**Who needs it**
A municipal home-care service wants a small mobile fridge robot that carries home-cooked meals between older residents of one building. Many of them can't carry dishes along a corridor or bend down. The service buys by tender, in lots of identical robots, and its own technicians look after them.

**Use**
- Carries 8 kg: eight food containers, each 156 x 132 x 101 mm.
- Is filled from above. A seated person empties it from the front, at a surface at least 580 mm above the floor that bears 15 N m about its supported edge.
- Is ready for unloading within 20 s of arrival, without effort by the user. On the way the food stays locked in.
- Keeps ready-chilled food at 8 °C or less for an hour in a 25 °C room.

**Size and travel**
- Parked: at most 850 mm high (it waits under worktops), 550 wide and 650 long.
- Empty mass at most 50 kg.
- Turns round in an 800 mm corridor.
- At least 0.7 m/s on the level; ramps of 1:12 and door sills of 20 mm.
- 36 V supply, 150 W on average, 3 hours on a charge.

**Safety and care**
- EN ISO 13482, personal care robots.
- Closing parts must not crush a hand.
- It must stop before a stair edge, and have a stop control within reach.
- A robot without power can be pushed aside.
- Used indoors, wiped wet, with food spills.
- Battery, cooling and electronics are reached with hand tools.

**Volume and maker**
- 1,000 a year.
- The maker has sheet-metal, machining, welding and assembly shops. Regular suppliers cover castings, forgings, mouldings in plastic and rubber, foam, extrusions, springs, gears, printed parts, surface treatment and circuit boards.

---

## What corridor and sill ask of the wheels

At the mass limit the loaded robot weighs 58 kg, or 142 N a wheel. Three cases size the drive:

- **Ramp of 1:12.** 47 N of slope and about 17 N of rolling drag, over four wheels of 88 mm radius, take 1.4 N m each.
- **Sill of 20 mm.** The load's lever about the edge is √(88² − 68²) = 56 mm, so a front wheel needs 142 × 0.056 = 8 N m for a moment.
- **Turn on the spot.** With wheels 195 mm out and 184 mm fore and aft, 0.69 of the grip acts along the wheel: 142 × 0.8 × 0.69 × 0.088 = 6.9 N m.

I take four geared hub motors, 7 N m rated and 18 peak, with brakes. The sides run at different speeds to steer. The cap on each wheel passes the arch by 7 mm, so there is no room for springs; thick solid tyres do the cushioning.

## Low to park, high to serve

The crown lies 304 mm above the unloading surface. A fixed body serving at 580 mm would stand 884 mm high, which is over the limit. So the box must rise.

| Choice | Taken | Weighed | Why it loses |
|---|---|---|---|
| Wheels | four driven, fixed | two driven, two 75 mm castors | The sill takes 1.9 times the castors' load, 540 N; two driven wheels grip with 227 N |
| Steering | by wheel speed | steered front wheels | At 40° and a 368 mm wheelbase, the rear axle's middle alone runs a circle of 877 mm |
| Lift | two scissors | telescopic column | 170 mm of stroke in 142 mm of height takes two stages with 57 mm overlaps, which must hold 28 N m with 8 kg on the middle of the front shelf |
| Cold | thermoelectric | ice packs | They would last, but someone must freeze and change them each round |

## A lift that cannot press down

The scissor arms are 300 mm long between pivots and open from 15° to 55°. The full box weighs about 250 N. At the bottom the screw needs 250 / tan 14.7° = 953 N. On a Tr16 x 4 screw at 40% efficiency that is 953 × 4 / (2π × 0.4) = 1.5 N m, against the worm gearmotor's 3.5. With the load even, each arm bends with 250/4 × 145 mm = 9 N m, or 19 MPa through its centre hole.

The nut lies loose behind a carriage and only pushes it. The screw is then in tension, and only the box's weight lowers the box. A trapped hand is freed by lifting the box. Lowered, the two lift frames rest on each other's ears, so bumps bypass the pivots.

A loose sleeve hides the scissors. The collar under the box picks it up after 88 mm, and at full height 14 mm of it is still inside the base. A capacitive tape in the collar reverses the lift when it senses a hand.

## Two openings in one cold box

A lid opens the top for filling. The front door folds down about its lower edge and becomes the shelf, so no separate table is needed.

- **Lid.** About 2.4 kg at 240 mm gives 5.6 N m. A 4 N m gearmotor through 16:32 teeth gives 7.5 after losses. Its slip clutch passes little torque downward, and a second tape reverses it.
- **Door.** Its weight takes 1 N m, and its drive gives 3.3.
- **Shelf load.** 15 N m meets a stop stud 16 mm from the axis: 938 N. It acts 3.6 mm from the stud's bracket. Even on the 4.8 mm core of the stud's thread, that would make about 310 MPa. The 12 mm shaft sees 44 MPa in twist, and the two levers about 28 MPa in bending. The door's own weight adds 7%. Tempered 42CrMo4 yields above 650 MPa, stainless 304 near 210.

Solenoid bolts lock both lid arms and the door.

## Keeping the cold in

The side foam is 34 mm thick. Some 0.7 m² × 0.025 / 0.034 × 17 K lets in 9 W, before seals and screws. Two 40 mm modules pump it to a finned sink behind the box, and two fans blow the warm air out of low rear slots. Condensate drains to a tray, where a wick on the warm sink dries it.

## What each family is made of

| Pieces | Material | Process | What it asks of the shape |
|---|---|---|---|
| Outer covers, wheel caps | ASA | moulded | 2.5 to 3 mm walls, 0.6° draft, slides at upright seams |
| Skirt, sleeve | PP | moulded | few undercuts |
| Food liner | HIPS | moulded | rounded corners, sloping sump |
| Collar, inner panels, belly pan | ABS | moulded | gates out of sight |
| Sensor windows | PC | moulded | flange behind the cover |
| Chassis, lift frames, box floor, bay wall | aluminium 5052-H32 | laser, bent where needed | 3 to 4 mm sheet, tapped or with clinch nuts |
| Scissor arms | aluminium 6061-T6 | laser | reamed bush seats |
| Carriage, thrust beam, hinge arms | aluminium 6061-T6 | milled | few set-ups |
| Heat sinks, axle seats | aluminium 6063-T6 | extruded | one constant section |
| Door shaft, hinge pins | stainless 304 | turned | shoulders and grooves |
| Gears | 42CrMo4 | hobbed | module 1 |
| Box, lid and door foam; seals | polyurethane foam; EPDM | moulded; moulded or extruded | drafted pockets |

At 1,000 a year, moulds suit the visible shells. The frames stay in sheet, where holes and outlines need no tooling.

Bought in are wheels, gearmotors, lead screw, bearings, battery, wheel drivers, computer, sensors, cooling modules, fans, locks and safety relay.

## Leads across a moving joint

Four flexible cables run inside the sleeve. Clips hold them beside the scissors' two fixed pivots and at their centre. The centre stays 150 mm from both pivots, so the cables bend but don't stretch. The base covers' sensors plug in through sockets, on loops long enough to lift the covers off.

## Building it and getting back in

Wheels and electronics go on the chassis first, then the lift, the skirt and the base covers. The box is built on its own floor and bolted to the lift. The tub of liner and foam drops in from above, and the cooler clamps it. The lid, battery, belly pan and wheel caps come last.

For service, the rear cover comes off after the stop cap and two screws behind it. The battery lies behind eight belly screws and four tray screws.

## Check against the brief

None of the changes named below is in the model yet, such as the switch between nut and carriage.

| Target | Verdict |
|---|---|
| 8 kg, eight containers | Met; 13 mm left under the lid |
| Surface at 580 mm | Met: 638 mm in the shelf's hollow |
| 15 N m on it | Stud, shaft and levers hold by calculation; flex of the box floor and the levers' glue in the door to be tested |
| 20 s to unload | Met: lift 11 s, door 2.5 s |
| No effort; locked on the way | Met: powered lid and door, three bolts |
| 8 °C for an hour | To be tested |
| 850 x 550 x 650 mm | Met: 772 high, 468 wide, 577 long |
| 50 kg | Met on an estimate of 39 kg; heavier lift and box parts could bring 45. To be weighed |
| 800 mm corridor | Met: 702 mm circle |
| 0.7 m/s | Met: 0.8 |
| Ramp, sill | Torque met; grip on the sill to be tested |
| 36 V, 150 W, 3 h | 504 Wh gives 3.4 h at that average, but only 3 h once the battery has lost a tenth. The average isn't shown: cooling and computer leave 58 W for driving, brakes and all else. It must be measured, and the battery's size settled by it |
| Hand, EN ISO 13482 | Missed: a box that has stuck can drop on a hand, see below. The door has no tape, and its clutch slips only at 6 N m: 120 N on a finger 50 mm from the axis. Before release it needs a lower setting or a tape. The rest is to be tested |
| Stair edge | To be tested; the floor sensors look 205 mm ahead of the axles |
| Stop control | Met: two in series. Someone seated in front can't reach the one high on the back, so the other sits on the box's front right corner, 600 mm up, or 770 with the box raised. It reaches 21 mm past the shell's wall, into the channel that clears the camera, and costs no foam. EN ISO 13850 wants an emergency stop in red, on yellow: both buttons are red, the rear one's housing is yellow, and a yellow ring is printed on the shell round the front one |
| Pushed when dead | Not shown: a buffer frees the brakes for 60 s. Pushing straight then takes about 17 N and the hub gears' drag, which must be measured. Turning it by hand, about the far axle, takes 285 × 0.8 × 368 / 472 = 178 N at one end. That stays open: the buyer must say who moves it, and for residents one axle would need wheels that also roll sideways |
| Wet wiping, spills | To be tested; the doorway has a 3 mm kerb and the cavity a drain |
| Hand tools | Met for battery, cooling and the box's board. The computer, wheel drivers and base board lie under the lift, so the box must come off first, which is a long job. The sensors in the covers and the front stop switch are glued in, so a failed one is changed with its cover. The buyer's technicians have yet to be asked about both |

Weak spots to settle, or to put to the buyer:

- Without springs, a wheel can lift on an uneven floor. Sill, ramp and braking must be tried that way, and one axle made to pivot if grip fails.
- Cooling takes 77 W with its fans, half the power.
- If the lift sticks, nothing pulls it down. The nut then runs on alone, and the box can drop on a hand when it frees: before release, a switch between nut and carriage must stop the lowering as soon as they part, and the fall that remains has to be tested. Still to be worked out are its place, and a lead that follows the carriage over 118 mm, clear of screw and scissors.
- The doorway is 299 mm wide, so containers come out one at a time.

design.py (build123d, millimetres) builds the pieces and their assembly, and ends with product, the parts list, where each made piece names the folder of its shop programs. Its other words: bodies: what moves as one, the first standing still; joins: how the copies of a body hold; joints: a tree, each at 0 in the pose drawn; after: joints that move first; holds_by: the pair that keeps a setting, or hand, or load; stops: copies that meet at the end of a range; loops: pins that close a linkage; couples: gears, screws, belts and cables; followers: pushed along until they touch; rolls: how it runs on the floor; cables: drawn only; order: each copy with the way it comes from, and how far; show: about six seconds of the product at work; along: threaded on before the wire is fixed; prop: only held or worked on; bends: pressed aside as the other moves; carries: the load of its use; yearly: how many are made in a year; spec: the ratings, loads, sizes and flows of such a product; turn: leaves its place by turning; drives: what moves each axis; tools: tool points with their payload; unit: two parts of one bought reducer or screw. Part 1 of 5:

FILE: design.py
"""A four-wheeled fridge delivery robot with a scissor lift, a powered lid and a door that folds into a shelf."""
import math
from functools import cache

from build123d import *


# Mouldings. Covers are built in the robot's frame: front toward -y, lift lowered, lid and door shut.
WALL, THIN_WALL = 3, 2.5
ROOT_R, THIN_ROOT_R = WALL / 2, THIN_WALL / 2  # inside corners between walls
DRAFT, SHUT_OFF = 0.6, 4  # of walls, and of edges along which the mould's halves shut on each other
SEAM_GAP, GLUE_GAP = 0.5, 0.1
FAR = 700  # reach of cutting bodies
CORNER_X, CORNER_Y, CORNER_R = 150, 183, 75  # centres and radius of the body's upright corners
EDGE_R = 36  # rounding of the base's top and the box's bottom
STEP_DROP, STEP_LENGTH = 33, 60  # S-shaped step in the gap between base and box
CLEAR = {3: 3.4, 4: 4.5, 5: 5.5, 6: 6.6}  # clearance holes by screw size
CLINCH = {4: (5.4, 7.9, 2), 5: (6.4, 8.7, 2), 6: (8.7, 11, 4)}  # self-clinching nuts: hole, body, height
NUT_ROOM = 9  # hole that passes the body of an M4 clinch nut
SMALL_GROMMET, LARGE_GROMMET = (8, 12, 13.5), (16, 24, 26.5)  # bore, hole, flange; the holes pass the leads' plugs

# Wheels
TYRE_R, TYRE_W, TYRE_SHOULDER, SIPES = 88, 60, 22, 24
WHEEL_X, WHEEL_Y = 195, 184
CAP_R, CAP_H, CAP_GROOVE_R, CAP_GROOVE_W = 63, 6.5, 55, 3
HUB_R, HUB_W = 49, 56
PEG_D, PEG_PLAY, PEG_R, PEG_DEPTH, PEGS = 6, 0.4, 34, 6, 4  # the adhesive fills the pegs' play
AXLE_D, AXLE_FLAT, AXLE_END_X = 16, 7, 88
SEAT_X, SEAT_L, SEAT_W, SEAT_BOLTS, AXLE_PLATE_T = 112, 40, 50, (20, 32), 8

# Base covers
SKIRT_Z, SKIRT_X, ARCH_R = 102, 234, 70
SKIRT_ROWS = [(128, 25, 30), (142, 21.5, 25.5), (156, 16, 18.5), (170, 9.5, 10.5), (184, 3.2, 3.4), (197, 0, 0)]  # z, flare in x, flare in y
DECK_Z, SIDE_SEAM_Z, SEAM_DIP_Y = 197, 231, (213, 225)
BASE_TOP, BASE_STEP_Y, REAR_SEAM_Y = 348, 57, 167
WELL_R = 41
WELL_FLOOR = 296
BELLY_Z, BELLY_X, BELLY_Y, BELLY_BOW_R, BELLY_EDGE_R, BELLY_DRAFT = 57, 150, 252, 80, 26, 1.5
BOW_ANGLE = 32  # what stands in the belly's bows looks so far down
DROP_D, DROP_X, DROP_TURN, DROP_L = 16, 123, 30, 14  # the drop sensors look out of the belly's corners, to 205 ahead of the axles and 45 outside the wheels' track
PANEL_W, PANEL_SUNK, PANEL_X, PANEL_D, PANEL_HOLE, PANEL_L = 180, 2, (-66, -22, 22, 66), 22, 22.5, 40  # the service panel, a flat on the rear bow
BELLY_FLANGE, BELLY_EAR, BELLY_SCREW_HOLE = (162, 267), (172, 48), 4.8  # ISO 273 coarse
BELLY_SCREWS = [(x, y) for x in (-162, 162) for y in (-30, 30)] + [(x, y) for x in (-60, 60) for y in (-260, 260)]
COVER_POSTS = [(x, y) for x in (-70, 70) for y in (-210, 210)] + [(-179, 62), (179, 62)]
CUP_D = 14
DECK_HOLES, DECK_SOCKET_D, DECK_SOCKET_H = [(x, y) for x in (-120, 120) for y in (-218, 218)], 16, 11
DECK_OPENING = (308, 368, 12)  # the lowered sleeve stands on its edge
LOCATING_RIBS_Y = (-150, -50, 50, 150)

# Windows: width, height and corner radius of the hole, places of the lenses, lens diameter
DEPTH_WINDOW = (74, 29, 14.5, ((-23, 0), (0, 0), (23, 0)), 15)
RANGE_WINDOW = (28, 50, 14, ((0, -11), (0, 11)), 14)
CAMERA_WINDOW = (28, 28, 14, ((0, 0),), 13)
LIGHT_WINDOW = (17, 53, 5, (), 0)
STATUS_WINDOW = (170, 11, 5.5, (), 0)
WINDOW_WALL, WINDOW_DEPTH, WINDOW_FLANGE, SENSOR_DEPTH = 1.6, 10, 3, 20
DEPTH_Z, RANGE_Z_FRONT, RANGE_Z_REAR, CAMERA_Z, CORNER_ANGLE = 218, 230, 226, 660, 38
LIGHT_X, LIGHT_Z = 73.5, 267
STATUS_Y, STATUS_SAG, STATUS_TILT = -165, 1.8, 8

# Sleeves
SLEEVE_W, SLEEVE_L, SLEEVE_R = 324, 384, 20
GROOVE_X, GROOVE_W, GROOVE_DEPTH = 73, 18, 3
SLEEVE_TOP, SLEEVE_FLANGE, SLEEVE_PLAY, POST_ROOM = 402, 8, 1, 11
COLLAR_R, COLLAR_Z, COLLAR_EDGE_R = 38.5, 308, 11
COLLAR_TOP = 385
COLLAR_POSTS = [(x, y) for x in (-169.5, 169.5) for y in (-120, 120)]
TAPE_Z, TAPE_T, SHOULDER_TAPE = (322, 342), 1, (400, 20, 700)  # inside the collar; length, width and height of that behind the shoulder
SLEEVE_IDLE = SLEEVE_TOP - COLLAR_Z - 2 * WALL  # the box rises so far before the collar picks the sleeve up

# Cold box
BOX_BOTTOM, BOX_STEP_Y, BOX_SEAM, RIM_Z = 367, 49, 432, 690
CROWN_Z, CROWN_H, CROWN_SOFT = 772, 71, 115  # the dome is a quarter ellipse in front and at the sides
CROWN_REAR = 71  # fuller behind, to hold the lid's pins
SLANT_Y, SLANT_Z, SLANT_ANGLE = 173, 700, 24  # the shoulder's face
CAVITY_X, CAVITY_FRONT, CAVITY_REAR, CAVITY_R, CAVITY_FLOOR, CAVITY_EDGE_R = 180, -212, 142, 30, 474, 8
RIM_EDGE_R = (3, 1.5)  # inside and outside
KERB_H, KERB_Y = 3, (-206, -194)  # level with the shelf
SUMP, SUMP_Y, SUMP_FALL = (224, 34, 10), 113, 4  # under the cooler; its floor falls by so many degrees to the drain
DRAIN_BORE, DRAIN_D, DRAIN_Z = 6, 9, 445
RIM_REAR, RIM_NOTCH_X = 161, 207  # the tub ends here, so that it lifts out past the open lid
RIM_PEG_D, RIM_PEG_X, RIM_PEGS_Y, RIM_TAB = 3, 213.5, (-160, 145), (14, 16)  # pegs under the rim hold the shells' upper edges
VENT_X, VENT_Z, VENT_PITCH, VENT_W, VENTS = (4, 131), 452, 8.6, 4.6, 6
STOP_W, STOP_H, STOP_Z = 104, 52, 712
FRONT_STOP_Z, FRONT_STOP_L, FRONT_STOP_HEAD = 600, 24, 29  # height, depth from the shell's outer face, and button of the stop at the right front corner

# Door
DOOR_T, DOOR_X, DOOR_Y, DOOR_Z = 44, 145.5, -235.5, 454.3  # thickness, half width at the bottom, axis
DOOR_GRIP = (164, 21, 18)  # width, height, depth
DOOR_CAP_H, DOOR_CAP_R, DOOR_GAP, DOOR_UNDER = 4, 2, 1.2, 2  # the gaps lie beside the door and under it
TRAY_DISH, TRAY_DISH_X = 8, (95, 135)  # the hollow in its inner face: depth, and where it runs out
TRAY_DISH_Z = (480, 505)  # it ends above the sill's seal
JAMB_GAP, SILL_Z, CHEEK_L, SILL_SEAL_Z = 3.5, 450, 14, 465
SEAL_W, SEAL_BASE, SEAL_LIP, SEAL_H = 8, 1.2, 0.6, 5.3

# Lid
LID_Z, LID_GAP, LID_OPEN = 697, 4, 90
HINGE_Y, HINGE_Z = 223, 749.5  # the pin lies under the shoulder's skin
LID_GRIP = (162, 28, -242)  # width, height, y of its back
GASKET_X, GASKET_Y, GASKET_W, GASKET_H, GASKET_R = 203, (-240, 160), 30, 8.5, (76, 5)
GASKET_WALL, GASKET_SKIN, GASKET_RIDGE = 1.5, 1, (3, 7, 3)  # the ridge's inset, slope and height
PLUG_X, PLUG_Y, PLUG_R, PLUG_H, PLUG_SLOPE = 162, (-200, 119), (38, 18), 8, 12
DISH_X, DISH_Y, DISH_R, DISH_H, DISH_SLOPE = 120, (-162, 77), 20, 3.5, 6
LID_BLEND_R, LID_HEEL_R = 8, 10  # round plug and dish, and from the underside into the slanted back
PANEL_GATE_Y, GATE_POCKET = -20, (10, 0.7, 3)  # width, depth from the panel's edge, and height
BUFFER, BUFFER_X, BUFFER_Y = (25, 6, 5.5), 99, -246.5
BUFFER_SLOPE, LID_REST, LID_REST_Y = 3.5, (2, 30), -145  # the shut lid rests on two ribs inside its gasket
ARM_X, ARM_W, ARM_RADII, ARM_EDGE_R = 101, 45, (41, 55), 2
TONGUE_Z, TONGUE_Y, TONGUE_SCREW_Y, TONGUE_PITCH, TONGUE_PAD = (713, 726), 128, 145, (22, 14), (38, 26)
SPAR_Y, SPAR_H, SPAR_T = (-45, 175), 18, 2  # a channel on each hinge arm carries the lid
ARM_SLOT_Z, ARM_SLOT_W, ARM_SLOT_R, ARM_SLOT_LIP_R, SHOULDER_FOOT_R = (711.5, 742), 51, 6, 1.5, 4

# Chassis and what it carries
CHASSIS_Z, CHASSIS_T, CHASSIS_CHAMFER, OUTRIGGER = 150, 4, 0.4, (192, 82)
CHASSIS_TOP = CHASSIS_Z + CHASSIS_T
CHASSIS_HOLES = [(x, y) for x in (-44, 44) for y in (-215, 215)] + [(-124, 104)]
BELLY_SOCKETS, POWER_SOCKET, POWER_SOCKET_L = [(124, -104), (128, 137)], (124, 104), 16  # the belly pan's leads plug in from below
CHASSIS_WINDOWS = [(102, 0, 48, 96), (-102, 54, 40, 30)] + [(x, y, 56, 30) for x in (-114, 114) for y in (-234, 234)]
BATTERY, TRAY_T, TRAY_L, TRAY_X, TRAY_SCREWS, TRAY_WINDOW = (150, 250, 68), 2, 200, 102, (184, 160), (150, 42)
PAD_T, PAD_GAP = 5, 3.5  # foam between battery and chassis, free and squeezed
BATTERY_DROP = BATTERY[2] + PAD_GAP
DRIVER, DRIVER_Y, DRIVER_SCREWS = (150, 97, 31), 130, (141, 50)
COMPUTER, COMPUTER_AT, COMPUTER_SCREWS = (92, 103, 38), (-104, -27), (83, 90)
CONVERTER, CONVERTER_AT = (74, 48, 30), (-102, 54)
CONTACTOR, CONTACTOR_AT = (66, 44, 48), (0, -42)
SAFETY_RELAY, SAFETY_RELAY_AT = (76, 44, 28), (0, 32)
BRAKE_BUFFER, BRAKE_BUFFER_AT = (58, 46, 30), (0, 217)
CHARGE_GUARD, CHARGE_GUARD_AT = (56, 28, 16), (0, 188)  # under the chassis
EAR, EAR_T = 10, 2  # fixing ears of these units
BOARD, BOARD_R, BOARD_GAP, BASE_BOARD_X, BAY_BOARD_Z = (120, 80, 1.6), 3, 7, 102, 616
BOARD_HOLES = [(x, y) for x in (-55, 55) for y in (-35, 35)]
SOCKETS = {"supply": (-39, 33), "trunk": (-17, 33), "power": (-1, 33), "fans": (9, 33), "lights": (19, 33), "speaker": (29, 33), "stop": (41, 33),
           "motor A": (-33, -33), "motor B": (-6, -33), "bus": (10, -33), "sensors": (24, -33), "switches": (39, -33), "locks": (51, 17), "guard": (51, -16)}  # on the control board
CHARGER, CHARGER_AT = (70, 24), (0, 152)

# Scissor lift
LIFT_TRAVEL = 170
SHEET_T, BEND_R = 3, 3
LIFT_Z, FLOOR_Z = 287, 429  # outer faces of the two lift frames
FRAME_X, FRAME_L, FRAME_H, PIVOT_H = 114, 340, 51, 33  # inside half width, length, wall height, pivot height
FRAME_WINDOWS = [(0, 80, 72, 140), (0, -128, 64, 60)] + [(x, 75, 32, 96) for x in (-70, 70)] + [(x, -83, 44, 84) for x in (-63, 63)]
REST_L, REST_H, SLOT_SPARE = 30, (FLOOR_Z - LIFT_Z) / 2, 1  # the lowered frames rest on each other's ears, which unloads the pivots
SCISSOR_L, SCISSOR_W, SCISSOR_T, FIXED_Y = 300, 28, 4, -150
LOW_PIVOT_Z, TOP_PIVOT_Z = LIFT_Z + PIVOT_H, FLOOR_Z - PIVOT_H
SCISSOR_ANGLE = math.degrees(math.asin((TOP_PIVOT_Z - LOW_PIVOT_Z) / SCISSOR_L))
SLIDE_Y = FIXED_Y + SCISSOR_L * math.cos(math.radians(SCISSOR_ANGLE))
RAISED_Y = FIXED_Y + math.sqrt(SCISSOR_L**2 - (TOP_PIVOT_Z - LOW_PIVOT_Z + LIFT_TRAVEL) ** 2)
ROD_D, ROD_X, TOMMY_D, PIVOT_D, END_PLAY = 16, 100, 6, 10, 0.1
BUSH_FLANGE, PIVOT_SHOULDER, CENTRE_SHOULDER, THRUST_WASHER = 1, 20, 12, (10.2, 18, 1.5)  # ISO 7379 shoulders
LAYER = BUSH_FLANGE + SCISSOR_T + END_PLAY  # each scissor arm with its bush fills one layer
PIVOT_BUSH, ROLLER_D, ROLLER_FLANGE, ROLLER_PLAY = (10, 12, 18), 18, (25, 2.7), 0.3
POST_D, TAP_DEPTH, SMALL_TAP_DEPTH, LIFT_POSTS, BOX_BOLTS = 16, 19, 14, (190, 280), (190, 220)
LEAD_D, LEAD, LEAD_END_Y, NUT, NUT_FLANGE, NUT_PCD = 16, 4, 159, (22, 30), (42, 6), 32  # Tr16 x 4
NUT_SEAT_D, END_WASHER = 22.5, (6.4, 20, 2)  # the nut lies loose in the carriage; a washer ends its way
SHOE_X, SHOE_T, SHOE_PLAY = (42, 52), 5, 0.4  # the shoe's feet keep the nut from turning
CARRIAGE_T, CARRIAGE_H, CARRIAGE_END = 20, 44, 24
BEAM_Y, BEAM_T, BEAM_Z, BEAM_SCREWS_Z = -32, 20, (-26, 8, 23), (-17, 0)  # heights from the lead screw
BEAM_HOLE_D, BEAM_HOLES = 20, [(x, -9) for x in (-78, -52, 52, 78)]  # they lighten it
THRUST_BEARING, INNER_RING_D, THRUST_COLLAR_T = (10, 30, 14), 19, 3  # 3200, whose bore lies within the screw's core of 11.5
SHOULDER_D, RETAINER_T, RETAINER_X = 25, 2, 24
COUPLING, COUPLING_Y, SET_SCREWS_Z = (25, 30), -74, (7, 23)
LIFT_SHAFT, LEAD_SHAFT = (10, 4.5), (8, 3.5)  # the coupling's two shafts: diameter, and flat from the axis
LIFT_MOTOR_Y, LIFT_MOTOR_SCREWS, LIFT_BRACKET_W, LIFT_BRACKET_SCREWS = -83, (44, 32), 64, [(-22, -62), (22, -62)]
LIMIT_X, LIMIT_SCREW_X, LIMIT_H, LIMIT_AHEAD = 68, 7, 13, 1  # the switches trip so far before the carriage's ends
TRUNK_CLIP, TRUNK_CLIP_REACH, TRUNK_CLIP_TAB, TRUNK_SPACER = (13, 16, 12), 12.5, 1.6, (4.2, 8, 15)  # P-clips: bore, outside, width
LOW_CLIP, TOP_CLIPS = (-100, 12, 190), [(-132, 43, 190), (-2, 24, 0), (161, 31, 0)]  # on the frames' walls: y, height, angle
ARM_CLIP = (18, 295)  # on the right outer arm: from its middle, and angle
LOCK_NUT = (10, 18, 7.6)  # GUK 10 x 0.75

# Box floor, service bay and cooler
FLOOR_R, BAND_OPENING, BAND_NOTCH = 68, (322, 434), (24, 34)
FLOOR_WINDOWS = [(0, -10, 164, 290), (-152, 35, 60, 110), (152, 0, 60, 180), (-57, 201, 104, 28), (57, 201, 104, 28)]
FLOOR_NOTCH = (149, -224)  # it clears the door: half width, and y of its edge
FLOOR_TRUNK_HOLE = (146, 198)
DRIP_PAN, DRIP_Y, GUTTER_W, DRIP_H, DRIP_WALL = (160, 30), 231, 16, 10, 1.5  # the drip tray lies under the fans, and its gutter reaches to the drain
DRIP_PEG_D, DRIP_PEG_X, WICK, WICK_Y = 4, 60, (10, 24, 17), 198  # the wick leads the water up to the hot sink
LUG_T, LUG_W, LUG_H, LUG_SCREW_X, LUGS_Y = 2, 40, 36, 207, (-110, 100)
COVER_LUG_W, COVER_LUG_X, COVER_PIN = 16, 142, (4, 8)  # the rear cover's lugs drop over two pins
BAY_Y, BAY_X, BAY_TOP, BAY_FOOT, BAY_NOTCH_Z, BAY_FLANGE = 179, 205, 697, (124, 150), 466, 17
STAY_W, STAY_TOP, STAY_TOE, STAY_SCREWS = 36, 690, (28, 12), [(204, 653), (204, 683)]  # the toe's height at root and tip
STAY_HOOK_Y, STAY_HOOK_H, STAY_PLAY = (76, 88, 98), 9, 0.2  # front, throat and tip of the hook under the floor frame
BAY_WINDOWS = [(-153, 555, 74, 150), (153, 520, 74, 80), (0, 617, 84, 50), (0, 480, 170, 30)]  # they keep the hot sink's heat from spreading
BAY_SCREWS = [(x, 161) for x in (-95, -35, 35, 95)]
BAY_REAR = BAY_Y + SHEET_T
SHOULDER_TAB_Z, SHOULDER_SCREWS, SHOULDER_SLOT = 668, [(-160, 676), (160, 676)], 2  # the slots take up the moulding's scatter in length
MODULE, MODULE_T, MODULE_X, MODULE_Z = 40, 4, 55, 525
MODULE_LEAD_X, MODULE_WAY_TOP = 17, 571  # the leads leave a module's upper corners
FAN, FAN_PITCH, FAN_Z, INNER_FAN, INNER_FAN_PITCH, INNER_FAN_Z = (92, 25), 82.5, 500, (60, 15), 50, 629
SINK_W, SINK_H, SINK_BASE, FIN, FINS, RIB = 204, 30, 5, 2, 11, 8  # one profile for both sinks
RIBS_X = [s * MODULE_X + k * FAN_PITCH / 2 for s in (-1, 1) for k in (-1, 1)]
HOT_Z, COLD_Z, COLD_Y = (450, 556), (492, 596), 137
COLD_GASKET, DUCT_W, DUCT_Z, DUCT_T, DUCT_DEPTH = (208, 56, 5), 265, (446, 549), 1, 16
CLAMP_SCREWS = [(x, MODULE_Z) for x in RIBS_X]
CLAMP_WASHER, CUT_OUT, CUT_OUT_STUD, CUT_OUT_AT = (4.2, 8, 4), (16, 12), 6, (RIBS_X[2], 10)
SINK_SCREWS = [(x, z) for x in RIBS_X[::3] for z in (472, 550)]
COVER_SCREWS, COVER_W, COVER_Z, COVER_DEPTH = [(x, 580) for x in RIBS_X[::3]], 216, (484, 666), SINK_H + 2.5
COLD_LEAD, COLD_LEAD_D, PROBE, PROBE_AT = (78, 612), 10, (6, 14), (48, 640)
FOAM_REAR, BAY_FOAM_T, BAY_FOAM_Z, LID_FOAM_T, FOAM_PLAY, CABLE_RUN_X = RIM_REAR - 0.5, 9, 456, 30, 0.1, 186
TUB_PLAY = 1.5  # round the box's foam, inside and out; a foaming adhesive fills it at the liner
SPEAKER, SPEAKER_AT, SPEAKER_SLOT = (26, 56, 14), (-117, 478), (18, 46)  # it sounds through the duct and the vents
USB_HUB, USB_HUB_AT = (70, 40, 16), (165, 605)
STOP_AXIS_Z, STOP_FLOOR_Y, STOP_SKIRT_Y, STOP_TRAVEL, STOP_PLAY = 699, (228.5, 231), 236, 4, 0.5
CAP_BOSS_D, CAP_PLAY, CAP_TIGHT = 10.4, 0.2, 0.1  # the cap's play under its screw; the guide pins' sockets are under size
CAP_SCREW_SHOULDER, CAP_SCREW_HEAD = (4, 3), (6, 3)  # a key in this screw turns the plunger, which releases it
STOP_D, STOP_HOLE, PLUNGER_D, PLUNGER_STEM, PLUNGER_REACH = 16, 16.2, 12, 8, 17
GUIDE_PIN, GUIDE_BORE, GUIDE_GRIP, GUIDES = (6, 60), 6.2, 12, [(-24, 703), (24, 703)]  # two pins guide the cap over 43, so it can't cock
STOP_BRACKET_W, STOP_WEB_Z, STOP_SCREWS, HOUSING_SCREWS = 98, 677, [(-36, 665), (36, 665)], [(-40, 708), (40, 708)]
CONTAINER, CONTAINERS_X, CONTAINERS_Y = (156, 132, 101), 84, (-126, 24)

# Lid and door drives: module 1, 20 degrees
PINION_TEETH, WHEEL_TEETH, SHIFT, BACKLASH, GEAR_T, GEAR_CENTRES = 16, 32, 0.3, 0.08, 7, 24
MOTOR_SHAFT, SHAFT_FIT = (6, 2.5), 0.05  # diameter, and its flat from the axis; play of turned fits
PINION_GAP, PINION_HUB = 1.2, (9, 3.5)  # the lid's pinion runs on its hub in a bronze bridge
BRIDGE_H, BRIDGE_NOSE_R, BRIDGE_LOBE_R, BRIDGE_ROOM, BRIDGE_SINK = 11.7, 7, 4.5, (19.2, 8.4), (6, 3)
KNUCKLE_R, HINGE_PIN_D, ARM_LEG = 5, 5, 13
SECTOR_T, SECTOR_TEETH, MESH_ANGLE, DOWEL_D, DOWEL_L, DOWEL_R, DOWEL_ANGLES = 12, 10, 232, 3, 20, 10, (286, 318)
LID_STOP_D, LID_STOP_L, LID_STOP_R = 5, 65, 20.5
FORK_IN, FORK_Z, FORK_SCREWS = (66, 124), (646, 692), (26, 18)
FORK_W = FORK_IN[1] - FORK_IN[0] + 2 * SHEET_T
PIN_GRIP, PIN_FIT, PIN_END = FORK_W + 0.4, 0.04, 2.5
CLIP_D, CLIP_T, CLIP_GROOVE, CLIP_ANGLE = 4, 0.7, 0.75, 232  # DIN 6799
LID_MOTOR, LID_MOTOR_PILOT, LID_MOTOR_PCD = (32, 106), 15, 26
DOOR_SHAFT_D, DOOR_SHAFT_FLAT, DOOR_BUSH = 12, 5.1, (10, 12, 16)
DOOR_BRACKETS_X = (-160, 176)  # their inner faces; the motor lies outside the cavity's floor
DOOR_MESH_ANGLE, DOOR_MOTOR_PILOT, DOOR_MOTOR_SCREWS = -10, 12, (14, 14, 20)
DOOR_GEAR_T, DOOR_GEAR_TEETH, DOOR_GEAR_HUB_R = 8, 12, 10.5
DOOR_FEET_Y, DOOR_FOOT_SCREWS, DOOR_FOOT_W, DOOR_FOOT_EDGE = ((-206, -40), (-206, -174)), (3, 2), 22, 8  # left and right
DOOR_FOOT_SLOT = 3  # the brackets slide so far to set the door against its seals
RAIL_H = (33, 13)  # of the left bracket, in front and behind
DOOR_OPEN, DOOR_STOP_R, DOOR_STOP_T, DOOR_STUD_R, DOOR_STUD_D, STUD_THROW = 90, 18, 5, 16, 10, 0.5
LOCK, LOCK_NOSE, LOCK_KNOB, BOLT_D, BOLT_THROW, BOLT_HOLE = (20, 28), 10, (8, 3), 6, 6, 7
ECCENTRIC_D, ECCENTRIC_L, ECCENTRIC_THROW, ECCENTRIC_CHAMFER = 16, 7, 1, 0.7  # each lock sits in an M16 x 1 sleeve, which is turned until its bolt goes home
LID_LOCK, DOOR_LOCK = (48, 258), (22.5, 55)  # radius and angle about each one's axis
DOOR_STOP_ARC, DOOR_STOP_EAR = (-165, 75), (22, 46)  # degrees from the rear, with the door shut
LEVER_X, LEVER_T, LEVER_L, LEVER_FLANGE = 110, 2, 165, 24


# ---------------------------------------------------------------- shared shapes
LEAN = math.tan(math.radians(DRAFT))
BASE = (Align.CENTER, Align.CENTER, Align.MIN)
HUNG = (Align.CENTER, Align.CENTER, Align.MAX)
SIDES = (-1, 1)


def polar(centre, r, angle):
    return centre[0] + r * math.cos(math.radians(angle)), centre[1] + r * math.sin(math.radians(angle))


def grid(dx, dy, x=0, y=0):
    return [(x + i * dx / 2, y + j * dy / 2) for i in SIDES for j in SIDES]


def block(x0, x1, y0, y1, z0, z1):
    return Solid.make_box(abs(x1 - x0), abs(y1 - y0), abs(z1 - z0), Plane((min(x0, x1), min(y0, y1), min(z0, z1))))


def above(z):
    return block(-FAR, FAR, -FAR, FAR, z, z + 2 * FAR)


def below(z):
    return block(-FAR, FAR, -FAR, FAR, z - 2 * FAR, z)


def rod(d, start, way, length):
    return Solid.make_cylinder(d / 2, length, Plane(start, z_dir=way))


def cone(d0, d1, x, y, z0, z1):
    return Solid.make_cone(d0 / 2, d1 / 2, abs(z1 - z0), Plane((x, y, z0), z_dir=(0, 0, z1 - z0)))


def outline(w, h, r):
    """A rectangle with corners r, which may close up to a slot or a circle."""
    with BuildSketch() as s:
        if r <= 0:
            Rectangle(w, h)
        elif 2 * r < min(w, h) - 1e-6:
            RectangleRounded(w, h, r)
        elif abs(w - h) < 1e-6:
            Circle(w / 2)
        else:
            SlotOverall(max(w, h), min(w, h), rotation=0 if w > h else 90)
    return s.sketch


def drafted(w, l, r, z0, z1, lean=DRAFT, at=(0, 0), edge=0):
    """A block w x l with corners r at z0, whose sides lean in toward z1, where its edge may be rounded."""
    solid = Solid.extrude(Pos(*at, z0) * outline(w, l, r).face(), (0, 0, z1 - z0))
    if lean:
        solid = solid.draft(solid.faces().filter_by(Plane.XY, reverse=True), Plane.XY.offset(z0), lean if z1 > z0 else -lean)
    return solid.fillet(edge, solid.edges().group_by(Axis.Z)[-1 if z1 > z0 else 0]) if edge else solid


def hull(r, z0, z1, lean=DRAFT, edge=0):
    """A drafted block on the body's plan, with corners r about the body's corner centres."""
    return drafted(2 * (CORNER_X + r), 2 * (CORNER_Y + r), r, z0, z1, lean, edge=edge)


def across(points, half=FAR, x=0):
    """A prism along x on a polygon in y and z; a third number rounds that corner."""
    with BuildPart() as p:
        with BuildSketch(Plane.YZ.offset(x)):
            add(polygon(points))
        extrude(amount=half, both=True)
    return p.part


def polygon(points):
    """A flat polygon; a third number rounds that corner."""
    face = Face(Wire.make_polygon([(q[0], q[1], 0) for q in points]))
    for u, v, r in [q for q in points if len(q) > 2]:
        face = face.fillet_2d(r, [face.vertices().sort_by_distance((u, v, 0))[0]])
    return face if face.normal_at().Z > 0 else -face


def along_y(w, h, r, x, z, y0, y1):
    """A prism along y on a rounded rectangle about x, z."""
    return Solid.extrude(Plane.XZ.offset(-y0) * Pos(x, z) * outline(w, h, r).face(), (0, y1 - y0, 0))


def seams(part, *bodies):
    """The part's edges that lie on the skins of all these bodies."""
    skins = [Compound(body.faces()) for body in bodies]
    return [e for e in part.edges() if all(skin.distance_to(e @ k) < 0.01 for skin in skins for k in (0.5, 0.1))]


def level(part, z):
    """The part's flat faces at height z."""
    return part.faces().filter_by(Plane.XY).filter_by_position(Axis.Z, z - 0.01, z + 0.01)


def turned(y, z, angle):
    return Pos(0, y, z) * Rot(angle, 0, 0) * Pos(0, -y, -z)


def stepped(solid, y0):
    """The solid with all behind y0 let down through the S-shaped step."""
    front = solid & block(-FAR, FAR, -FAR, y0, -FAR, FAR)
    rear = Pos(0, 0, -STEP_DROP) * (solid & block(-FAR, FAR, y0 + STEP_LENGTH, FAR, -FAR, FAR))
    path = Edge.make_bezier(*[(0, y0 + STEP_LENGTH * k / 3, -STEP_DROP * (k > 1)) for k in range(4)])
    return front.fuse(Solid.sweep(front.faces().sort_by(Axis.Y)[-1], path, mode=Vector(0, 1, 0)), rear)


@cache
def base_body(inset=0):
    """Outer shape of the base above the skirt."""
    z0 = DECK_Z - STEP_DROP
    return stepped(hull(CORNER_R + STEP_DROP * LEAN - inset, z0, BASE_TOP - inset, edge=EDGE_R - inset), BASE_STEP_Y)


@cache
def band_body(inset=0):
    """Outer shape of the box below its seam."""
    z0 = BOX_SEAM + 2 * STEP_DROP
    return stepped(hull(CORNER_R + 1.5 * STEP_DROP * LEAN - inset, z0, BOX_BOTTOM + inset, edge=EDGE_R - inset), BOX_STEP_Y)


@cache
def box_body(inset=0):
    """Outer shape of the box above its seam, with the shut lid: leaning walls under a dome."""
    foot, rows = CROWN_Z - CROWN_H, []
    r = box_r(foot) - inset
    for turn in [math.radians(7.5 * k) for k in range(13)]:
        rise = (CROWN_H - inset) * math.sin(turn)
        side, rear = ((reach - inset) * (1 - math.cos(turn)) + rise * LEAN for reach in (CROWN_SOFT, CROWN_REAR))
        row = outline(2 * (CORNER_X + r - side), 2 * (CORNER_Y + r) - side - rear, r - side / 2)
        rows.append((Pos(0, (side - rear) / 2, foot + rise) * row.face()).outer_wire())
    return hull(r, foot, BOX_SEAM - 10, -DRAFT).fuse(Solid.make_loft(rows))


@cache
def skirt_body(inset=0):
    """Outer shape of the skirt: a lip, and a flare that is flatted along the wheel arches."""
    r, past = CORNER_R - inset, 2 * bool(inset)
    rows = [Pos(0, 0, z) * outline(2 * (CORNER_X + r + dx), 2 * (CORNER_Y + r + dy), r).face().outer_wire() for z, dx, dy in SKIRT_ROWS]
    z, dx, dy = SKIRT_ROWS[0]
    lip = drafted(2 * (CORNER_X + r + dx), 2 * (CORNER_Y + r + dy), r, z, SKIRT_Z - past, -DRAFT)
    return Solid.make_loft(rows).fuse(lip) & drafted(2 * (SKIRT_X - inset), 2 * FAR, 0, SKIRT_Z - 10, DECK_Z + 10)


def under_base_seam(lift=0):
    """All below the seam between skirt and base covers, which dips under the windows at both ends."""
    inner, outer = SEAM_DIP_Y
    half = [(inner, SIDE_SEAM_Z + lift, 8), (outer + lift, DECK_Z + lift, 8), (FAR, DECK_Z + lift), (FAR, 0)]
    return across(half + [(-q[0], *q[1:]) for q in reversed(half)])


def slant_y(z, back=0):
    """The y of the shoulder's face at height z, or of a plane so far behind it."""
    angle = math.radians(SLANT_ANGLE)
    return SLANT_Y + (z - SLANT_Z) * math.tan(angle) + back / math.cos(angle)


def before_slant(back, z0, z1=CROWN_Z + 50):
    """All from z0 up that lies in front of that plane."""
    return across([(-FAR, z0), (slant_y(z0, back), z0), (slant_y(z1, back), z1), (-FAR, z1)])


def door_half(z, more=0):
    """Half the door's width at height z: its sides follow the liner's draft."""
    return DOOR_X + more + (z - BOX_SEAM) * LEAN


def doorway(more, y0, y1):
    """The door's outline, wider by so much on each side, from y0 to y1."""
    z0, z1 = BOX_SEAM - 20, RIM_Z + 20
    face = Face(Wire.make_polygon([(s * door_half(z, more), y0, z) for s, z in ((-1, z0), (1, z0), (1, z1), (-1, z1))]))
    return Solid.extrude(face, (0, y1 - y0, 0))


def on_wall(x, y, angle, z, r):
    """A place on a leaning wall at r from x, y; angle 0 faces forward. Its z points out and its y up."""
    return Pos(x, y, z) * Rot(0, 0, angle) * Pos(0, -r, 0) * Rot(90 - DRAFT, 0, 0)


def on_corners(y_side, z, r):
    return [on_wall(s * CORNER_X, y_side * CORNER_Y, s * (CORNER_ANGLE if y_side < 0 else 180 - CORNER_ANGLE), z, r) for s in SIDES]


def base_r(z, rear=False):
    return CORNER_R - (z - DECK_Z + STEP_DROP * rear) * LEAN


def box_r(z):
    return CORNER_R - (z - BOX_SEAM) * LEAN


RANGE_R, CAMERA_R = base_r(RANGE_Z_REAR, True), box_r(CAMERA_Z)
DEPTH_AT = [on_wall(0, -CORNER_Y, 0, DEPTH_Z, base_r(DEPTH_Z)), on_wall(0, CORNER_Y, 180, DEPTH_Z, base_r(DEPTH_Z, True))]
RANGE_AT = on_corners(-1, RANGE_Z_FRONT, base_r(RANGE_Z_FRONT)) + on_corners(1, RANGE_Z_REAR, RANGE_R)
LIGHT_AT = [on_wall(s * LIGHT_X, -CORNER_Y, 0, LIGHT_Z, base_r(LIGHT_Z)) for s in SIDES]
CAMERA_AT = on_corners(-1, CAMERA_Z, CAMERA_R) + on_corners(1, CAMERA_Z, CAMERA_R)
FRONT_STOP_AT = on_corners(-1, FRONT_STOP_Z, box_r(FRONT_STOP_Z))[1]
STATUS_AT = Pos(0, STATUS_Y, CROWN_Z - STATUS_SAG) * Rot(STATUS_TILT, 0, 0) * Pos(0, 0, WALL - THIN_WALL)


def opening(window, place, out=2):
    """The hole for a window in a cover."""
    w, h, r = window[:3]
    return place * Solid.extrude(Pos(0, 0, -7) * outline(w, h, r).face(), (0, 0, 7 + out))


def sleeve_way(z0, z1):
    """The opening through which the sleeve sinks into the base; it never leaves it."""
    return drafted(SLEEVE_W + 2 * SLEEVE_PLAY, SLEEVE_L + 2 * SLEEVE_PLAY, SLEEVE_R + SLEEVE_PLAY, z0, z1, 0)


def holes(points, d, z0, z1):
    return [rod(d, (x, y, z0), (0, 0, 1), z1 - z0) for x, y in points]


# ---------------------------------------------------------------- base covers
def wheel_arch():
    """The long arch over both wheels of a side, on both sides of the robot, from the wheels' middle outward."""
    y, top = WHEEL_Y + ARCH_R, TYRE_R + ARCH_R
    arch = across([(-y, 0), (y, 0), (y, top, ARCH_R - 1), (-y, top, ARCH_R - 1)])
    return arch - block(-WHEEL_X, WHEEL_X, -FAR, FAR, -FAR, FAR)


def skirt_cups(grow, z0):
    """The cups that reach down from the skirt's deck to the chassis."""
    return [cone(CUP_D + 2 * grow, CUP_D + 2 * grow + 1.5, x, y, z0, DECK_Z + (1 if grow < THIN_WALL else -1)) for x, y in COVER_POSTS]


def make_skirt():
    with BuildPart() as p:
        add(skirt_body())
        add(skirt_body(WALL + 0.2) & below(DECK_Z - WALL), mode=Mode.SUBTRACT)
        add(wheel_arch(), mode=Mode.SUBTRACT)
        # Side walls up to the seam, and ribs that locate the covers on them.
        add((hull(CORNER_R, DECK_Z, SIDE_SEAM_Z + 5) - hull(CORNER_R - WALL - 0.4, DECK_Z, SIDE_SEAM_Z + 6, -DRAFT)) & under_base_seam())
        rib_x = CORNER_X + base_r(SIDE_SEAM_Z, True) - WALL - 0.2
        add([drafted(12, 2, 0, DECK_Z, SIDE_SEAM_Z + 5, at=(s * (rib_x - 6), y)) for s in SIDES for y in LOCATING_RIBS_Y])
        add([drafted(3, 2, 0, DECK_Z, SIDE_SEAM_Z - 1, at=(s * (rib_x + 0.5), y)) for s in SIDES for y in LOCATING_RIBS_Y])
        add(skirt_cups(THIN_WALL, CHASSIS_TOP))
        add(skirt_cups(0, CHASSIS_TOP + WALL), mode=Mode.SUBTRACT)
        add(holes(COVER_POSTS, CLEAR[4], CHASSIS_Z, DECK_Z), mode=Mode.SUBTRACT)
        add(holes(DECK_HOLES, DECK_SOCKET_D + 0.5, DECK_Z - 5, DECK_Z + 1), mode=Mode.SUBTRACT)
        add(drafted(*DECK_OPENING, DECK_Z - 5, DECK_Z + 1, 0), mode=Mode.SUBTRACT)
    return p.part


def well(r, floor, mouth, edge):
    """A recess on the body's plan that widens from its floor, whose edge is rounded."""
    body = hull(r, floor, mouth, -DRAFT)
    return body.fillet(edge, level(body, floor).edges())


def base_well(inset):
    """The well in the base's top, or a body so far outside it."""
    return well(WELL_R + inset, WELL_FLOOR - inset, BASE_TOP + 20, ROOT_R + inset)


def trough(inside, well_wall, r):
    """The room between a cover's outer wall and its well, rounded where the two meet."""
    room = inside - well_wall
    return room.fillet(r, seams(room, inside, well_wall))


@cache
def base_covers():
    """Both base covers as one: outer wall, rounded top, well wall and well floor."""
    with BuildPart() as p:
        add(base_body())
        add(trough(base_body(WALL), base_well(WALL), WALL / 3), mode=Mode.SUBTRACT)  # a larger round would sink the rim
        add([base_well(0), under_base_seam(SEAM_GAP), sleeve_way(WELL_FLOOR - 5, WELL_FLOOR + 1)], mode=Mode.SUBTRACT)
        add(holes(COVER_POSTS, CLEAR[4], WELL_FLOOR - 5, WELL_FLOOR + 1), mode=Mode.SUBTRACT)
    return p.part


FRONT_WINDOWS = [(DEPTH_WINDOW, DEPTH_AT[0])] + [(LIGHT_WINDOW, a) for a in LIGHT_AT]
REAR_WINDOWS = [(DEPTH_WINDOW, DEPTH_AT[1])]


def make_base_shell(corners=RANGE_AT[:2]):
    """The windows at the corners are milled after moulding."""
    with BuildPart() as p:
        add(base_covers())
        split(bisect_by=Plane.XZ.offset(SEAM_GAP / 2 - REAR_SEAM_Y), keep=Keep.TOP)
        add([opening(*w) for w in FRONT_WINDOWS] + [opening(RANGE_WINDOW, a) for a in corners], mode=Mode.SUBTRACT)
    return p.part


def make_base_rear_cover(corners=RANGE_AT[2:]):
    with BuildPart() as p:
        add(base_covers())
        split(bisect_by=Plane.XZ.offset(-SEAM_GAP / 2 - REAR_SEAM_Y), keep=Keep.BOTTOM)
        add([opening(*w) for w in REAR_WINDOWS] + [opening(RANGE_WINDOW, a) for a in corners], mode=Mode.SUBTRACT)
    return p.part


def on_bow(x, end, sunk=0):
    """A place on the belly's front (-1) or rear (1) bow, or so far under its face; its z points in."""
    lean, z = math.radians(BELLY_DRAFT), BELLY_Z + BELLY_BOW_R
    y = BELLY_Y - (CHASSIS_Z - z) * math.tan(lean) - BELLY_BOW_R / math.cos(lean)
    out, down = polar((0, 0), 1, BOW_ANGLE)
    return Plane((x, end * y, z), x_dir=(1, 0, 0), z_dir=(0, -end * out, down)).location * Pos(0, 0, sunk - BELLY_BOW_R)


DROP_AT = [on_bow(s * DROP_X, end, BELLY_EDGE_R) * Rot(0, -s * DROP_TURN, 0) * Pos(0, 0, -BELLY_EDGE_R) for end in SIDES for s in SIDES]
PANEL_AT = [on_bow(x, 1, PANEL_SUNK) for x in PANEL_X]
BOW_HOLES = [(a, DROP_D) for a in DROP_AT] + [(a, PANEL_HOLE) for a in PANEL_AT]


def belly_body(inset=0):
    """A boat-shaped tub between the wheels."""
    top = CHASSIS_Z + bool(inset)
    tub = drafted(2 * (BELLY_X - inset), 2 * (BELLY_Y - inset), 0, top, BELLY_Z + inset, BELLY_DRAFT)
    tub = tub.fillet(BELLY_BOW_R - inset, tub.edges().filter_by(Axis.X).group_by(Axis.Z)[0])
    flanks = tub.faces().sort_by(Axis.X)
    tub = tub.fillet(BELLY_EDGE_R - inset, [e for f in (flanks[0], flanks[-1]) for e in f.edges() if e.center().Z < top - 1])
    return tub - on_bow(0, 1, PANEL_SUNK + inset) * block(-PANEL_W / 2 - inset, PANEL_W / 2 + inset, -30, 30, -10, 0)


def belly_notches():
    """Slots, open at the top, that pass the axles."""
    w, z = AXLE_D / 2 + 2, TYRE_R - AXLE_D / 2 - 2
    slots = [drafted(24, 2 * w, 0, z, CHASSIS_Z + 5, -SHUT_OFF, at) for at in grid(2 * BELLY_X, 2 * WHEEL_Y)]
    return [slot.fillet(w - 1, level(slot, z).edges().filter_by(Axis.X)) for slot in slots]


def make_belly_pan(bows=BOW_HOLES, screws=BELLY_SCREWS):
    """The holes in its bows and its flange are drilled after moulding."""
    with BuildPart() as p:
        add(belly_body())
        with BuildSketch(Plane.XY.offset(CHASSIS_Z)):
            RectangleRounded(2 * BELLY_FLANGE[0], 2 * BELLY_FLANGE[1], 25)
            RectangleRounded(2 * BELLY_EAR[0], 2 * BELLY_EAR[1], 8)
        extrude(amount=-WALL)
        fillet(level(p, CHASSIS_Z - WALL)[0].inner_wires()[0].edges(), ROOT_R)
        add([belly_body(THIN_WALL), *belly_notches(), *[a * rod(d, (0, 0, -1), (0, 0, 1), 2 * WALL + 1) for a, d in bows],
             *holes(screws, BELLY_SCREW_HOLE, CHASSIS_Z - WALL, CHASSIS_Z)], mode=Mode.SUBTRACT)
        with BuildSketch(Plane.XY.offset(BELLY_Z - 1)):
            with Locations(CHARGER_AT):
                Rectangle(CHARGER[0] + 2 * GLUE_GAP, CHARGER[1] + 2 * GLUE_GAP)
            with GridLocations(170, 14, 2, 9):  # air inlets, which also drain it
                SlotOverall(50, 5)
        extrude(amount=WALL + 2, mode=Mode.SUBTRACT)
    return p.part


def cap_section(inset=0):
    """Half the wheel cap's section: a flat face with a ring groove, and a rounded rim."""
    g, w, top, r = CAP_GROOVE_R, CAP_GROOVE_W / 2, CAP_H - inset, CAP_R - inset
    groove = [] if inset else [(g + w, top), (g + w / 2, top - 1), (g - w / 2, top - 1), (g - w, top)]
    return polygon([(0, -bool(inset)), (r, -bool(inset)), (r - 0.3, top, 3.5 - inset), *groove, (0, top)])


def make_wheel_cap():
    with BuildPart() as p:
        revolve(Plane.XZ * cap_section(), Axis.Z)
        revolve(Plane.XZ * cap_section(THIN_WALL), Axis.Z, mode=Mode.SUBTRACT)
        seat, peg = (HUB_W - TYRE_W) / 2 - 0.2, PEG_D - PEG_PLAY
        for x, y in [polar((0, 0), PEG_R, 360 * k / PEGS) for k in range(PEGS)]:
            add(cone(PEG_D + 1.6, PEG_D + 2, x, y, seat, CAP_H - 1))
            add([rod(peg, (x, y, seat), (0, 0, -1), 3), cone(peg, peg - 0.3, x, y, seat - 3, seat - PEG_DEPTH + 1)])
            add(cone(3, 3.4, x, y, CAP_H - THIN_WALL, seat - PEG_DEPTH), mode=Mode.SUBTRACT)
    return p.part


# ---------------------------------------------------------------- windows
def skin(radius, depth):
    """What lies deeper than so much under a cover that is flat, or curved to that radius."""
    if radius:
        return rod(2 * (radius - depth), (0, -100, -radius), (0, 1, 0), 200)
    return block(-100, 100, -100, 100, -100, -depth)


def window_room(kind, radius, wall):
    w, h, r = kind[:3]
    return drafted(w - 2 * wall, h - 2 * wall, r - wall, -WINDOW_DEPTH - 1, 1) & skin(radius, wall)


def lens_holes(kind):
    lenses, d = kind[3:]
    return [cone(d - 1, d + 2, x, y, -1.2, 1).fuse(rod(d - 1, (x, y, -1.2), (0, 0, -1), 3)) for x, y in lenses]


def window(kind, radius=0):
    """A cup that fills its hole in the cover from inside, with a flange for the sealing adhesive."""
    w, h, r = kind[:3]
    with BuildPart() as p:
        for end in (1, -WINDOW_DEPTH):
            add(drafted(w - 2 * GLUE_GAP, h - 2 * GLUE_GAP, r - GLUE_GAP, -WALL - 1, end) & skin(radius, 0))
        flange = drafted(w + 2 * WINDOW_FLANGE, h + 2 * WINDOW_FLANGE, r + WINDOW_FLANGE, -WINDOW_DEPTH, 1, 0)
        add((flange & skin(radius, WALL + GLUE_GAP)) - skin(radius, WALL + GLUE_GAP + WINDOW_WALL))
        add([window_room(kind, radius, WINDOW_WALL), *lens_holes(kind)], mode=Mode.SUBTRACT)
    return p.part


def make_depth_window():
    return window(DEPTH_WINDOW)


def make_range_window():
    return window(RANGE_WINDOW, RANGE_R)


def make_camera_window():
    return window(CAMERA_WINDOW, CAMERA_R)


def make_light_bar():
    return window(LIGHT_WINDOW)


def make_status_bar():
    return window(STATUS_WINDOW)

# ---------------------------------------------------------------- sleeves
def sleeve_body(inset=0):
    """The sleeve, with its two grooves in front."""
    top, bottom = SLEEVE_TOP + bool(inset), DECK_Z - bool(inset)
    body = drafted(SLEEVE_W - 2 * inset, SLEEVE_L - 2 * inset, SLEEVE_R - inset, top, bottom)
    groove = lambda x: drafted(GROOVE_W + 2 * inset - 2, 40, 2 + inset, top + 1, bottom - 1, -DRAFT, (x, GROOVE_DEPTH + inset - SLEEVE_L / 2 - 20))
    return body.cut(groove(-GROOVE_X), groove(GROOVE_X))


def make_lift_sleeve():
    """It stands on the skirt's deck until the collar lifts it by its flange. Only its own weight lets it down."""
    with BuildPart() as p:
        add(sleeve_body())
        add(drafted(SLEEVE_W + 2 * SLEEVE_FLANGE, SLEEVE_L + 2 * SLEEVE_FLANGE, SLEEVE_R + SLEEVE_FLANGE, SLEEVE_TOP - WALL, SLEEVE_TOP, 0))
        add([sleeve_body(THIN_WALL), *holes(COLLAR_POSTS, POST_ROOM, SLEEVE_TOP - WALL, SLEEVE_TOP)], mode=Mode.SUBTRACT)
    return p.part


def collar_body(inset=0):
    return hull(COLLAR_R - inset, COLLAR_TOP + bool(inset), COLLAR_Z + inset, edge=COLLAR_EDGE_R - inset)


def make_collar():
    with BuildPart() as p:
        add(collar_body())
        add(collar_body(WALL), mode=Mode.SUBTRACT)
        add(drafted(SLEEVE_W + 0.6, SLEEVE_L + 0.6, SLEEVE_R + 0.3, COLLAR_Z - 1, COLLAR_Z + 5, 0), mode=Mode.SUBTRACT)
        add(holes(COLLAR_POSTS, CLEAR[4], COLLAR_Z - 1, COLLAR_Z + 5), mode=Mode.SUBTRACT)
    return p.part


# ---------------------------------------------------------------- chassis
def strip(points, t, r):
    """The section of a bent sheet: its middle line runs through the points, and r is the inside radius of its bends."""
    path = [Vector(*q) for q in points]
    lefts = [(b - a).normalized().rotate(Axis.Z, 90) for a, b in zip(path, path[1:])]
    mitres = [lefts[0], *((a + b) / (1 + a.dot(b)) for a, b in zip(lefts, lefts[1:])), lefts[-1]]
    turns = [0, *(math.copysign(1, a.cross(b).Z) for a, b in zip(lefts, lefts[1:])), 0]
    edge = lambda s: [(*tuple(q + m * (s * t / 2))[:2], *([r + t * (s != k)] if k else [])) for q, m, k in zip(path, mitres, turns)]
    return polygon(edge(1) + edge(-1)[::-1])


def ear_holes(size, at=(0, 0)):
    return [(at[0] + s * (size[0] - EAR) / 2, at[1]) for s in SIDES]


SEAT_BOLT_AT = [q for x, y in grid(2 * SEAT_X, 2 * WHEEL_Y) for q in grid(*SEAT_BOLTS, x, y)]
DRIVER_SCREW_AT = [q for s in SIDES for q in grid(*DRIVER_SCREWS, 0, s * DRIVER_Y)]
EARED_UNITS = [(CONVERTER, CONVERTER_AT), (CONTACTOR, CONTACTOR_AT), (SAFETY_RELAY, SAFETY_RELAY_AT), (BRAKE_BUFFER, BRAKE_BUFFER_AT)]
UNIT_SCREW_AT = [q for unit in EARED_UNITS for q in ear_holes(*unit)] + DRIVER_SCREW_AT
CHARGE_SCREW_AT = ear_holes(CHARGE_GUARD, CHARGE_GUARD_AT)
COMPUTER_SCREW_AT = grid(*COMPUTER_SCREWS, *COMPUTER_AT)
BASE_BOARD_SCREW_AT = [(BASE_BOARD_X - y, x) for x, y in BOARD_HOLES]


def make_chassis(broken=CHASSIS_CHAMFER):
    """A hand reaches its outline through the wheel arches, so both its edges are broken after cutting."""
    with BuildPart() as p:
        with BuildSketch() as s:
            RectangleRounded(2 * BELLY_FLANGE[0], 2 * BELLY_FLANGE[1] + 4, 28)
            RectangleRounded(2 * OUTRIGGER[0], 2 * OUTRIGGER[1], 10)
            fillet([v for v in s.vertices() if abs(abs(v.Y) - OUTRIGGER[1]) < 0.1 and abs(v.X) < BELLY_FLANGE[0] + 1], 6)
            tapped = [(BELLY_SCREWS + UNIT_SCREW_AT + CHARGE_SCREW_AT + grid(*TRAY_SCREWS), 4), (COMPUTER_SCREW_AT + BASE_BOARD_SCREW_AT, 3)]
            plain = [(SEAT_BOLT_AT + grid(*LIFT_POSTS), CLEAR[6]), (COVER_POSTS, CLEAR[4]), (CHASSIS_HOLES, LARGE_GROMMET[1])]
            for places, d in tapped + plain + [(BELLY_SOCKETS, DECK_SOCKET_D + 0.5), ([POWER_SOCKET], PANEL_HOLE)]:
                with Locations(places):
                    Circle(d / 2, mode=Mode.SUBTRACT)
            with Locations((0, -DRIVER_Y), (0, DRIVER_Y)):  # air passes under the wheel drivers and the computer
                RectangleRounded(100, 60, 10, mode=Mode.SUBTRACT)
            with Locations(COMPUTER_AT):
                RectangleRounded(60, 66, 10, mode=Mode.SUBTRACT)
            for x, y, w, l in CHASSIS_WINDOWS:
                with Locations((x, y)):
                    RectangleRounded(w, l, 10, mode=Mode.SUBTRACT)
        extrude(amount=CHASSIS_T)
        if broken:
            chamfer([e for f in p.faces().filter_by(Plane.XY) for e in f.outer_wire().edges()], broken)
    return p.part


SEAT_Z = (3 - AXLE_FLAT, CHASSIS_Z - TYRE_R)


def seat_section():
    """The axle seat's extruded section, about the axle: a half-round bed, and a void between the tapped holes."""
    with BuildSketch() as s:
        with Locations((0, sum(SEAT_Z) / 2)):
            RectangleRounded(SEAT_W, SEAT_Z[1] - SEAT_Z[0], 2)
        with Locations((0, -AXLE_D / 2)):
            SlotCenterToCenter(AXLE_D, AXLE_D, rotation=90, mode=Mode.SUBTRACT)
        with Locations((0, 36)):
            RectangleRounded(18, 40, 5, mode=Mode.SUBTRACT)
        with Locations((0, 29)):
            RectangleRounded(42, 22, 5, mode=Mode.SUBTRACT)
    return s.sketch


def make_axle_seat():
    with BuildPart() as p:
        extrude(Plane.YZ * seat_section(), SEAT_L / 2, both=True)
        for z in (SEAT_Z[0], SEAT_Z[1] - TAP_DEPTH):
            add(holes(grid(*SEAT_BOLTS), 6, z, z + TAP_DEPTH), mode=Mode.SUBTRACT)
    return p.part


def make_axle_plate():
    with BuildPart() as p:
        with BuildSketch():
            RectangleRounded(SEAT_L, SEAT_W, 8)
            with GridLocations(*SEAT_BOLTS, 2, 2):
                Circle(CLEAR[6] / 2, mode=Mode.SUBTRACT)
        extrude(amount=AXLE_PLATE_T)
    return p.part


def make_battery_tray():
    """A hat section under the chassis, with a tab turned up at each end."""
    h, x, y = TRAY_T / 2, BATTERY[0] / 2 + TRAY_T + 1.5, BATTERY[1] / 2 + TRAY_T + 1.2
    floor = -BATTERY_DROP - h
    with BuildPart() as p:
        extrude(Plane.XZ * strip([(-TRAY_X, -h), (-x, -h), (-x, floor), (x, floor), (x, -h), (TRAY_X, -h)], TRAY_T, TRAY_T), TRAY_L / 2, both=True)
        extrude(Plane.YZ * strip([(-y, floor + 20), (-y, floor), (y, floor), (y, floor + 20)], TRAY_T, TRAY_T), 25, both=True)
        add(holes(grid(*TRAY_SCREWS), CLEAR[4], -5, 1), mode=Mode.SUBTRACT)
        add([drafted(100, 60, 10, floor - 2, floor + 2, 0, (0, s * 45)) for s in SIDES], mode=Mode.SUBTRACT)
        with BuildSketch(Plane.YZ):
            with Locations((0, floor / 2)):
                RectangleRounded(*TRAY_WINDOW, 10)
        extrude(amount=TRAY_X, both=True, mode=Mode.SUBTRACT)
    return p.part


def make_battery_pad():
    """Cushions the battery, and keeps it off the screws in the chassis."""
    with BuildPart() as p:
        with BuildSketch():
            RectangleRounded(*BATTERY[:2], 6)
        extrude(amount=PAD_T)
    return p.part


def tapped_bar(d, length, thread, depth):
    """A round bar along z, chamfered and tapped at both ends."""
    with BuildPart() as p:
        Cylinder(d / 2, length, align=BASE)
        chamfer(p.edges().filter_by(GeomType.CIRCLE), 0.5)
        add([rod(thread, (0, 0, 0), (0, 0, 1), depth), rod(thread, (0, 0, length), (0, 0, -1), depth)], mode=Mode.SUBTRACT)
    return p.part


def make_lift_post():
    return tapped_bar(POST_D, LIFT_Z - CHASSIS_TOP, 6, TAP_DEPTH)


def make_cross_rod():
    """A bar through its cross hole holds it while its screws are tightened."""
    with BuildPart() as p:
        add(tapped_bar(ROD_D, 2 * ROD_X, 8, TAP_DEPTH))
        add(rod(TOMMY_D, (-ROD_D, 0, ROD_X), (1, 0, 0), 2 * ROD_D), mode=Mode.SUBTRACT)
    return p.part


# ---------------------------------------------------------------- scissor lift
LIMIT_Y = [y + s * (CARRIAGE_T / 2 - LIMIT_AHEAD) for s, y in zip(SIDES, (RAISED_Y, SLIDE_Y))]
LIMIT_SCREW_AT = [(LIMIT_X + s * LIMIT_SCREW_X, y) for y in LIMIT_Y for s in SIDES]
BEAM_MID, LEAD_L = BEAM_Y + BEAM_T / 2, LEAD_END_Y - BEAM_Y - THRUST_BEARING[2]


def make_lift_frame():
    """A channel that serves below and, turned over, above: a pivot hole, a roller slot and two ears in each wall."""
    x, h, y = FRAME_X + SHEET_T / 2, SHEET_T / 2, FRAME_L / 2 - REST_L
    with BuildPart() as p:
        extrude(Plane.XZ * strip([(-x, REST_H), (-x, h), (x, h), (x, REST_H)], SHEET_T, BEND_R), FRAME_L / 2, both=True)
        with BuildSketch(Plane.YZ):
            add(polygon([(-y, FRAME_H, 8), (y, FRAME_H, 8), (y, 2 * REST_H), (-y, 2 * REST_H)]))
            with Locations((FIXED_Y, PIVOT_H)):
                Circle((ROLLER_D + ROLLER_PLAY) / 2)
            with Locations(((RAISED_Y + SLIDE_Y + SLOT_SPARE) / 2, PIVOT_H)):
                SlotCenterToCenter(SLIDE_Y + SLOT_SPARE - RAISED_Y - ROLLER_PLAY, ROLLER_D + ROLLER_PLAY)
            with Locations([(BEAM_MID, PIVOT_H + z) for z in BEAM_SCREWS_Z]):
                Circle(CLEAR[6] / 2)
            with Locations([q[:2] for q in (LOW_CLIP, *TOP_CLIPS)]):
                Circle(2)
        extrude(amount=FAR, both=True, mode=Mode.SUBTRACT)
        with BuildSketch():
            for wx, wy, w, l in FRAME_WINDOWS:
                with Locations((wx, wy)):
                    RectangleRounded(w, l, 10)
            nuts = [(grid(*BOX_BOLTS), CLINCH[6][0]), (LIFT_BRACKET_SCREWS, CLINCH[5][0]), (BAY_SCREWS, NUT_ROOM)]
            for places, d in nuts + [(grid(*LIFT_POSTS), CLEAR[6]), (LIMIT_SCREW_AT, 3)]:
                with Locations(places):
                    Circle(d / 2)
        extrude(amount=SHEET_T, mode=Mode.SUBTRACT)
    return p.part


def make_scissor_arm():
    with BuildPart() as p:
        with BuildSketch():
            SlotCenterToCenter(SCISSOR_L, SCISSOR_W)
            with GridLocations(SCISSOR_L / 2, 0, 3, 1):
                Circle(PIVOT_BUSH[1] / 2, mode=Mode.SUBTRACT)
            with Locations((ARM_CLIP[0], 0)):
                Circle(2, mode=Mode.SUBTRACT)
        extrude(amount=SCISSOR_T)
    return p.part


ROLLER_L = round(PIVOT_SHOULDER - 2 * (LAYER + END_PLAY), 1)


def make_roller():
    flange_d, flange_t = ROLLER_FLANGE
    with BuildPart() as p:
        Cylinder(ROLLER_D / 2, ROLLER_L, align=BASE)
        with Locations((0, 0, ROLLER_L)):
            Cylinder(flange_d / 2, flange_t, align=HUNG)
        chamfer(p.edges().group_by(Axis.Z)[0], 0.5)
        Hole(PIVOT_D / 2)
    return p.part


def make_pivot_spacer():
    with BuildPart() as p:
        Cylinder(ROD_D / 2, LAYER - END_PLAY, align=BASE)
        Hole(PIVOT_D / 2 + 0.1)
    return p.part


NUT_SCREW_AT = [polar((0, 0), NUT_PCD / 2, 45 + 90 * k) for k in range(4)]
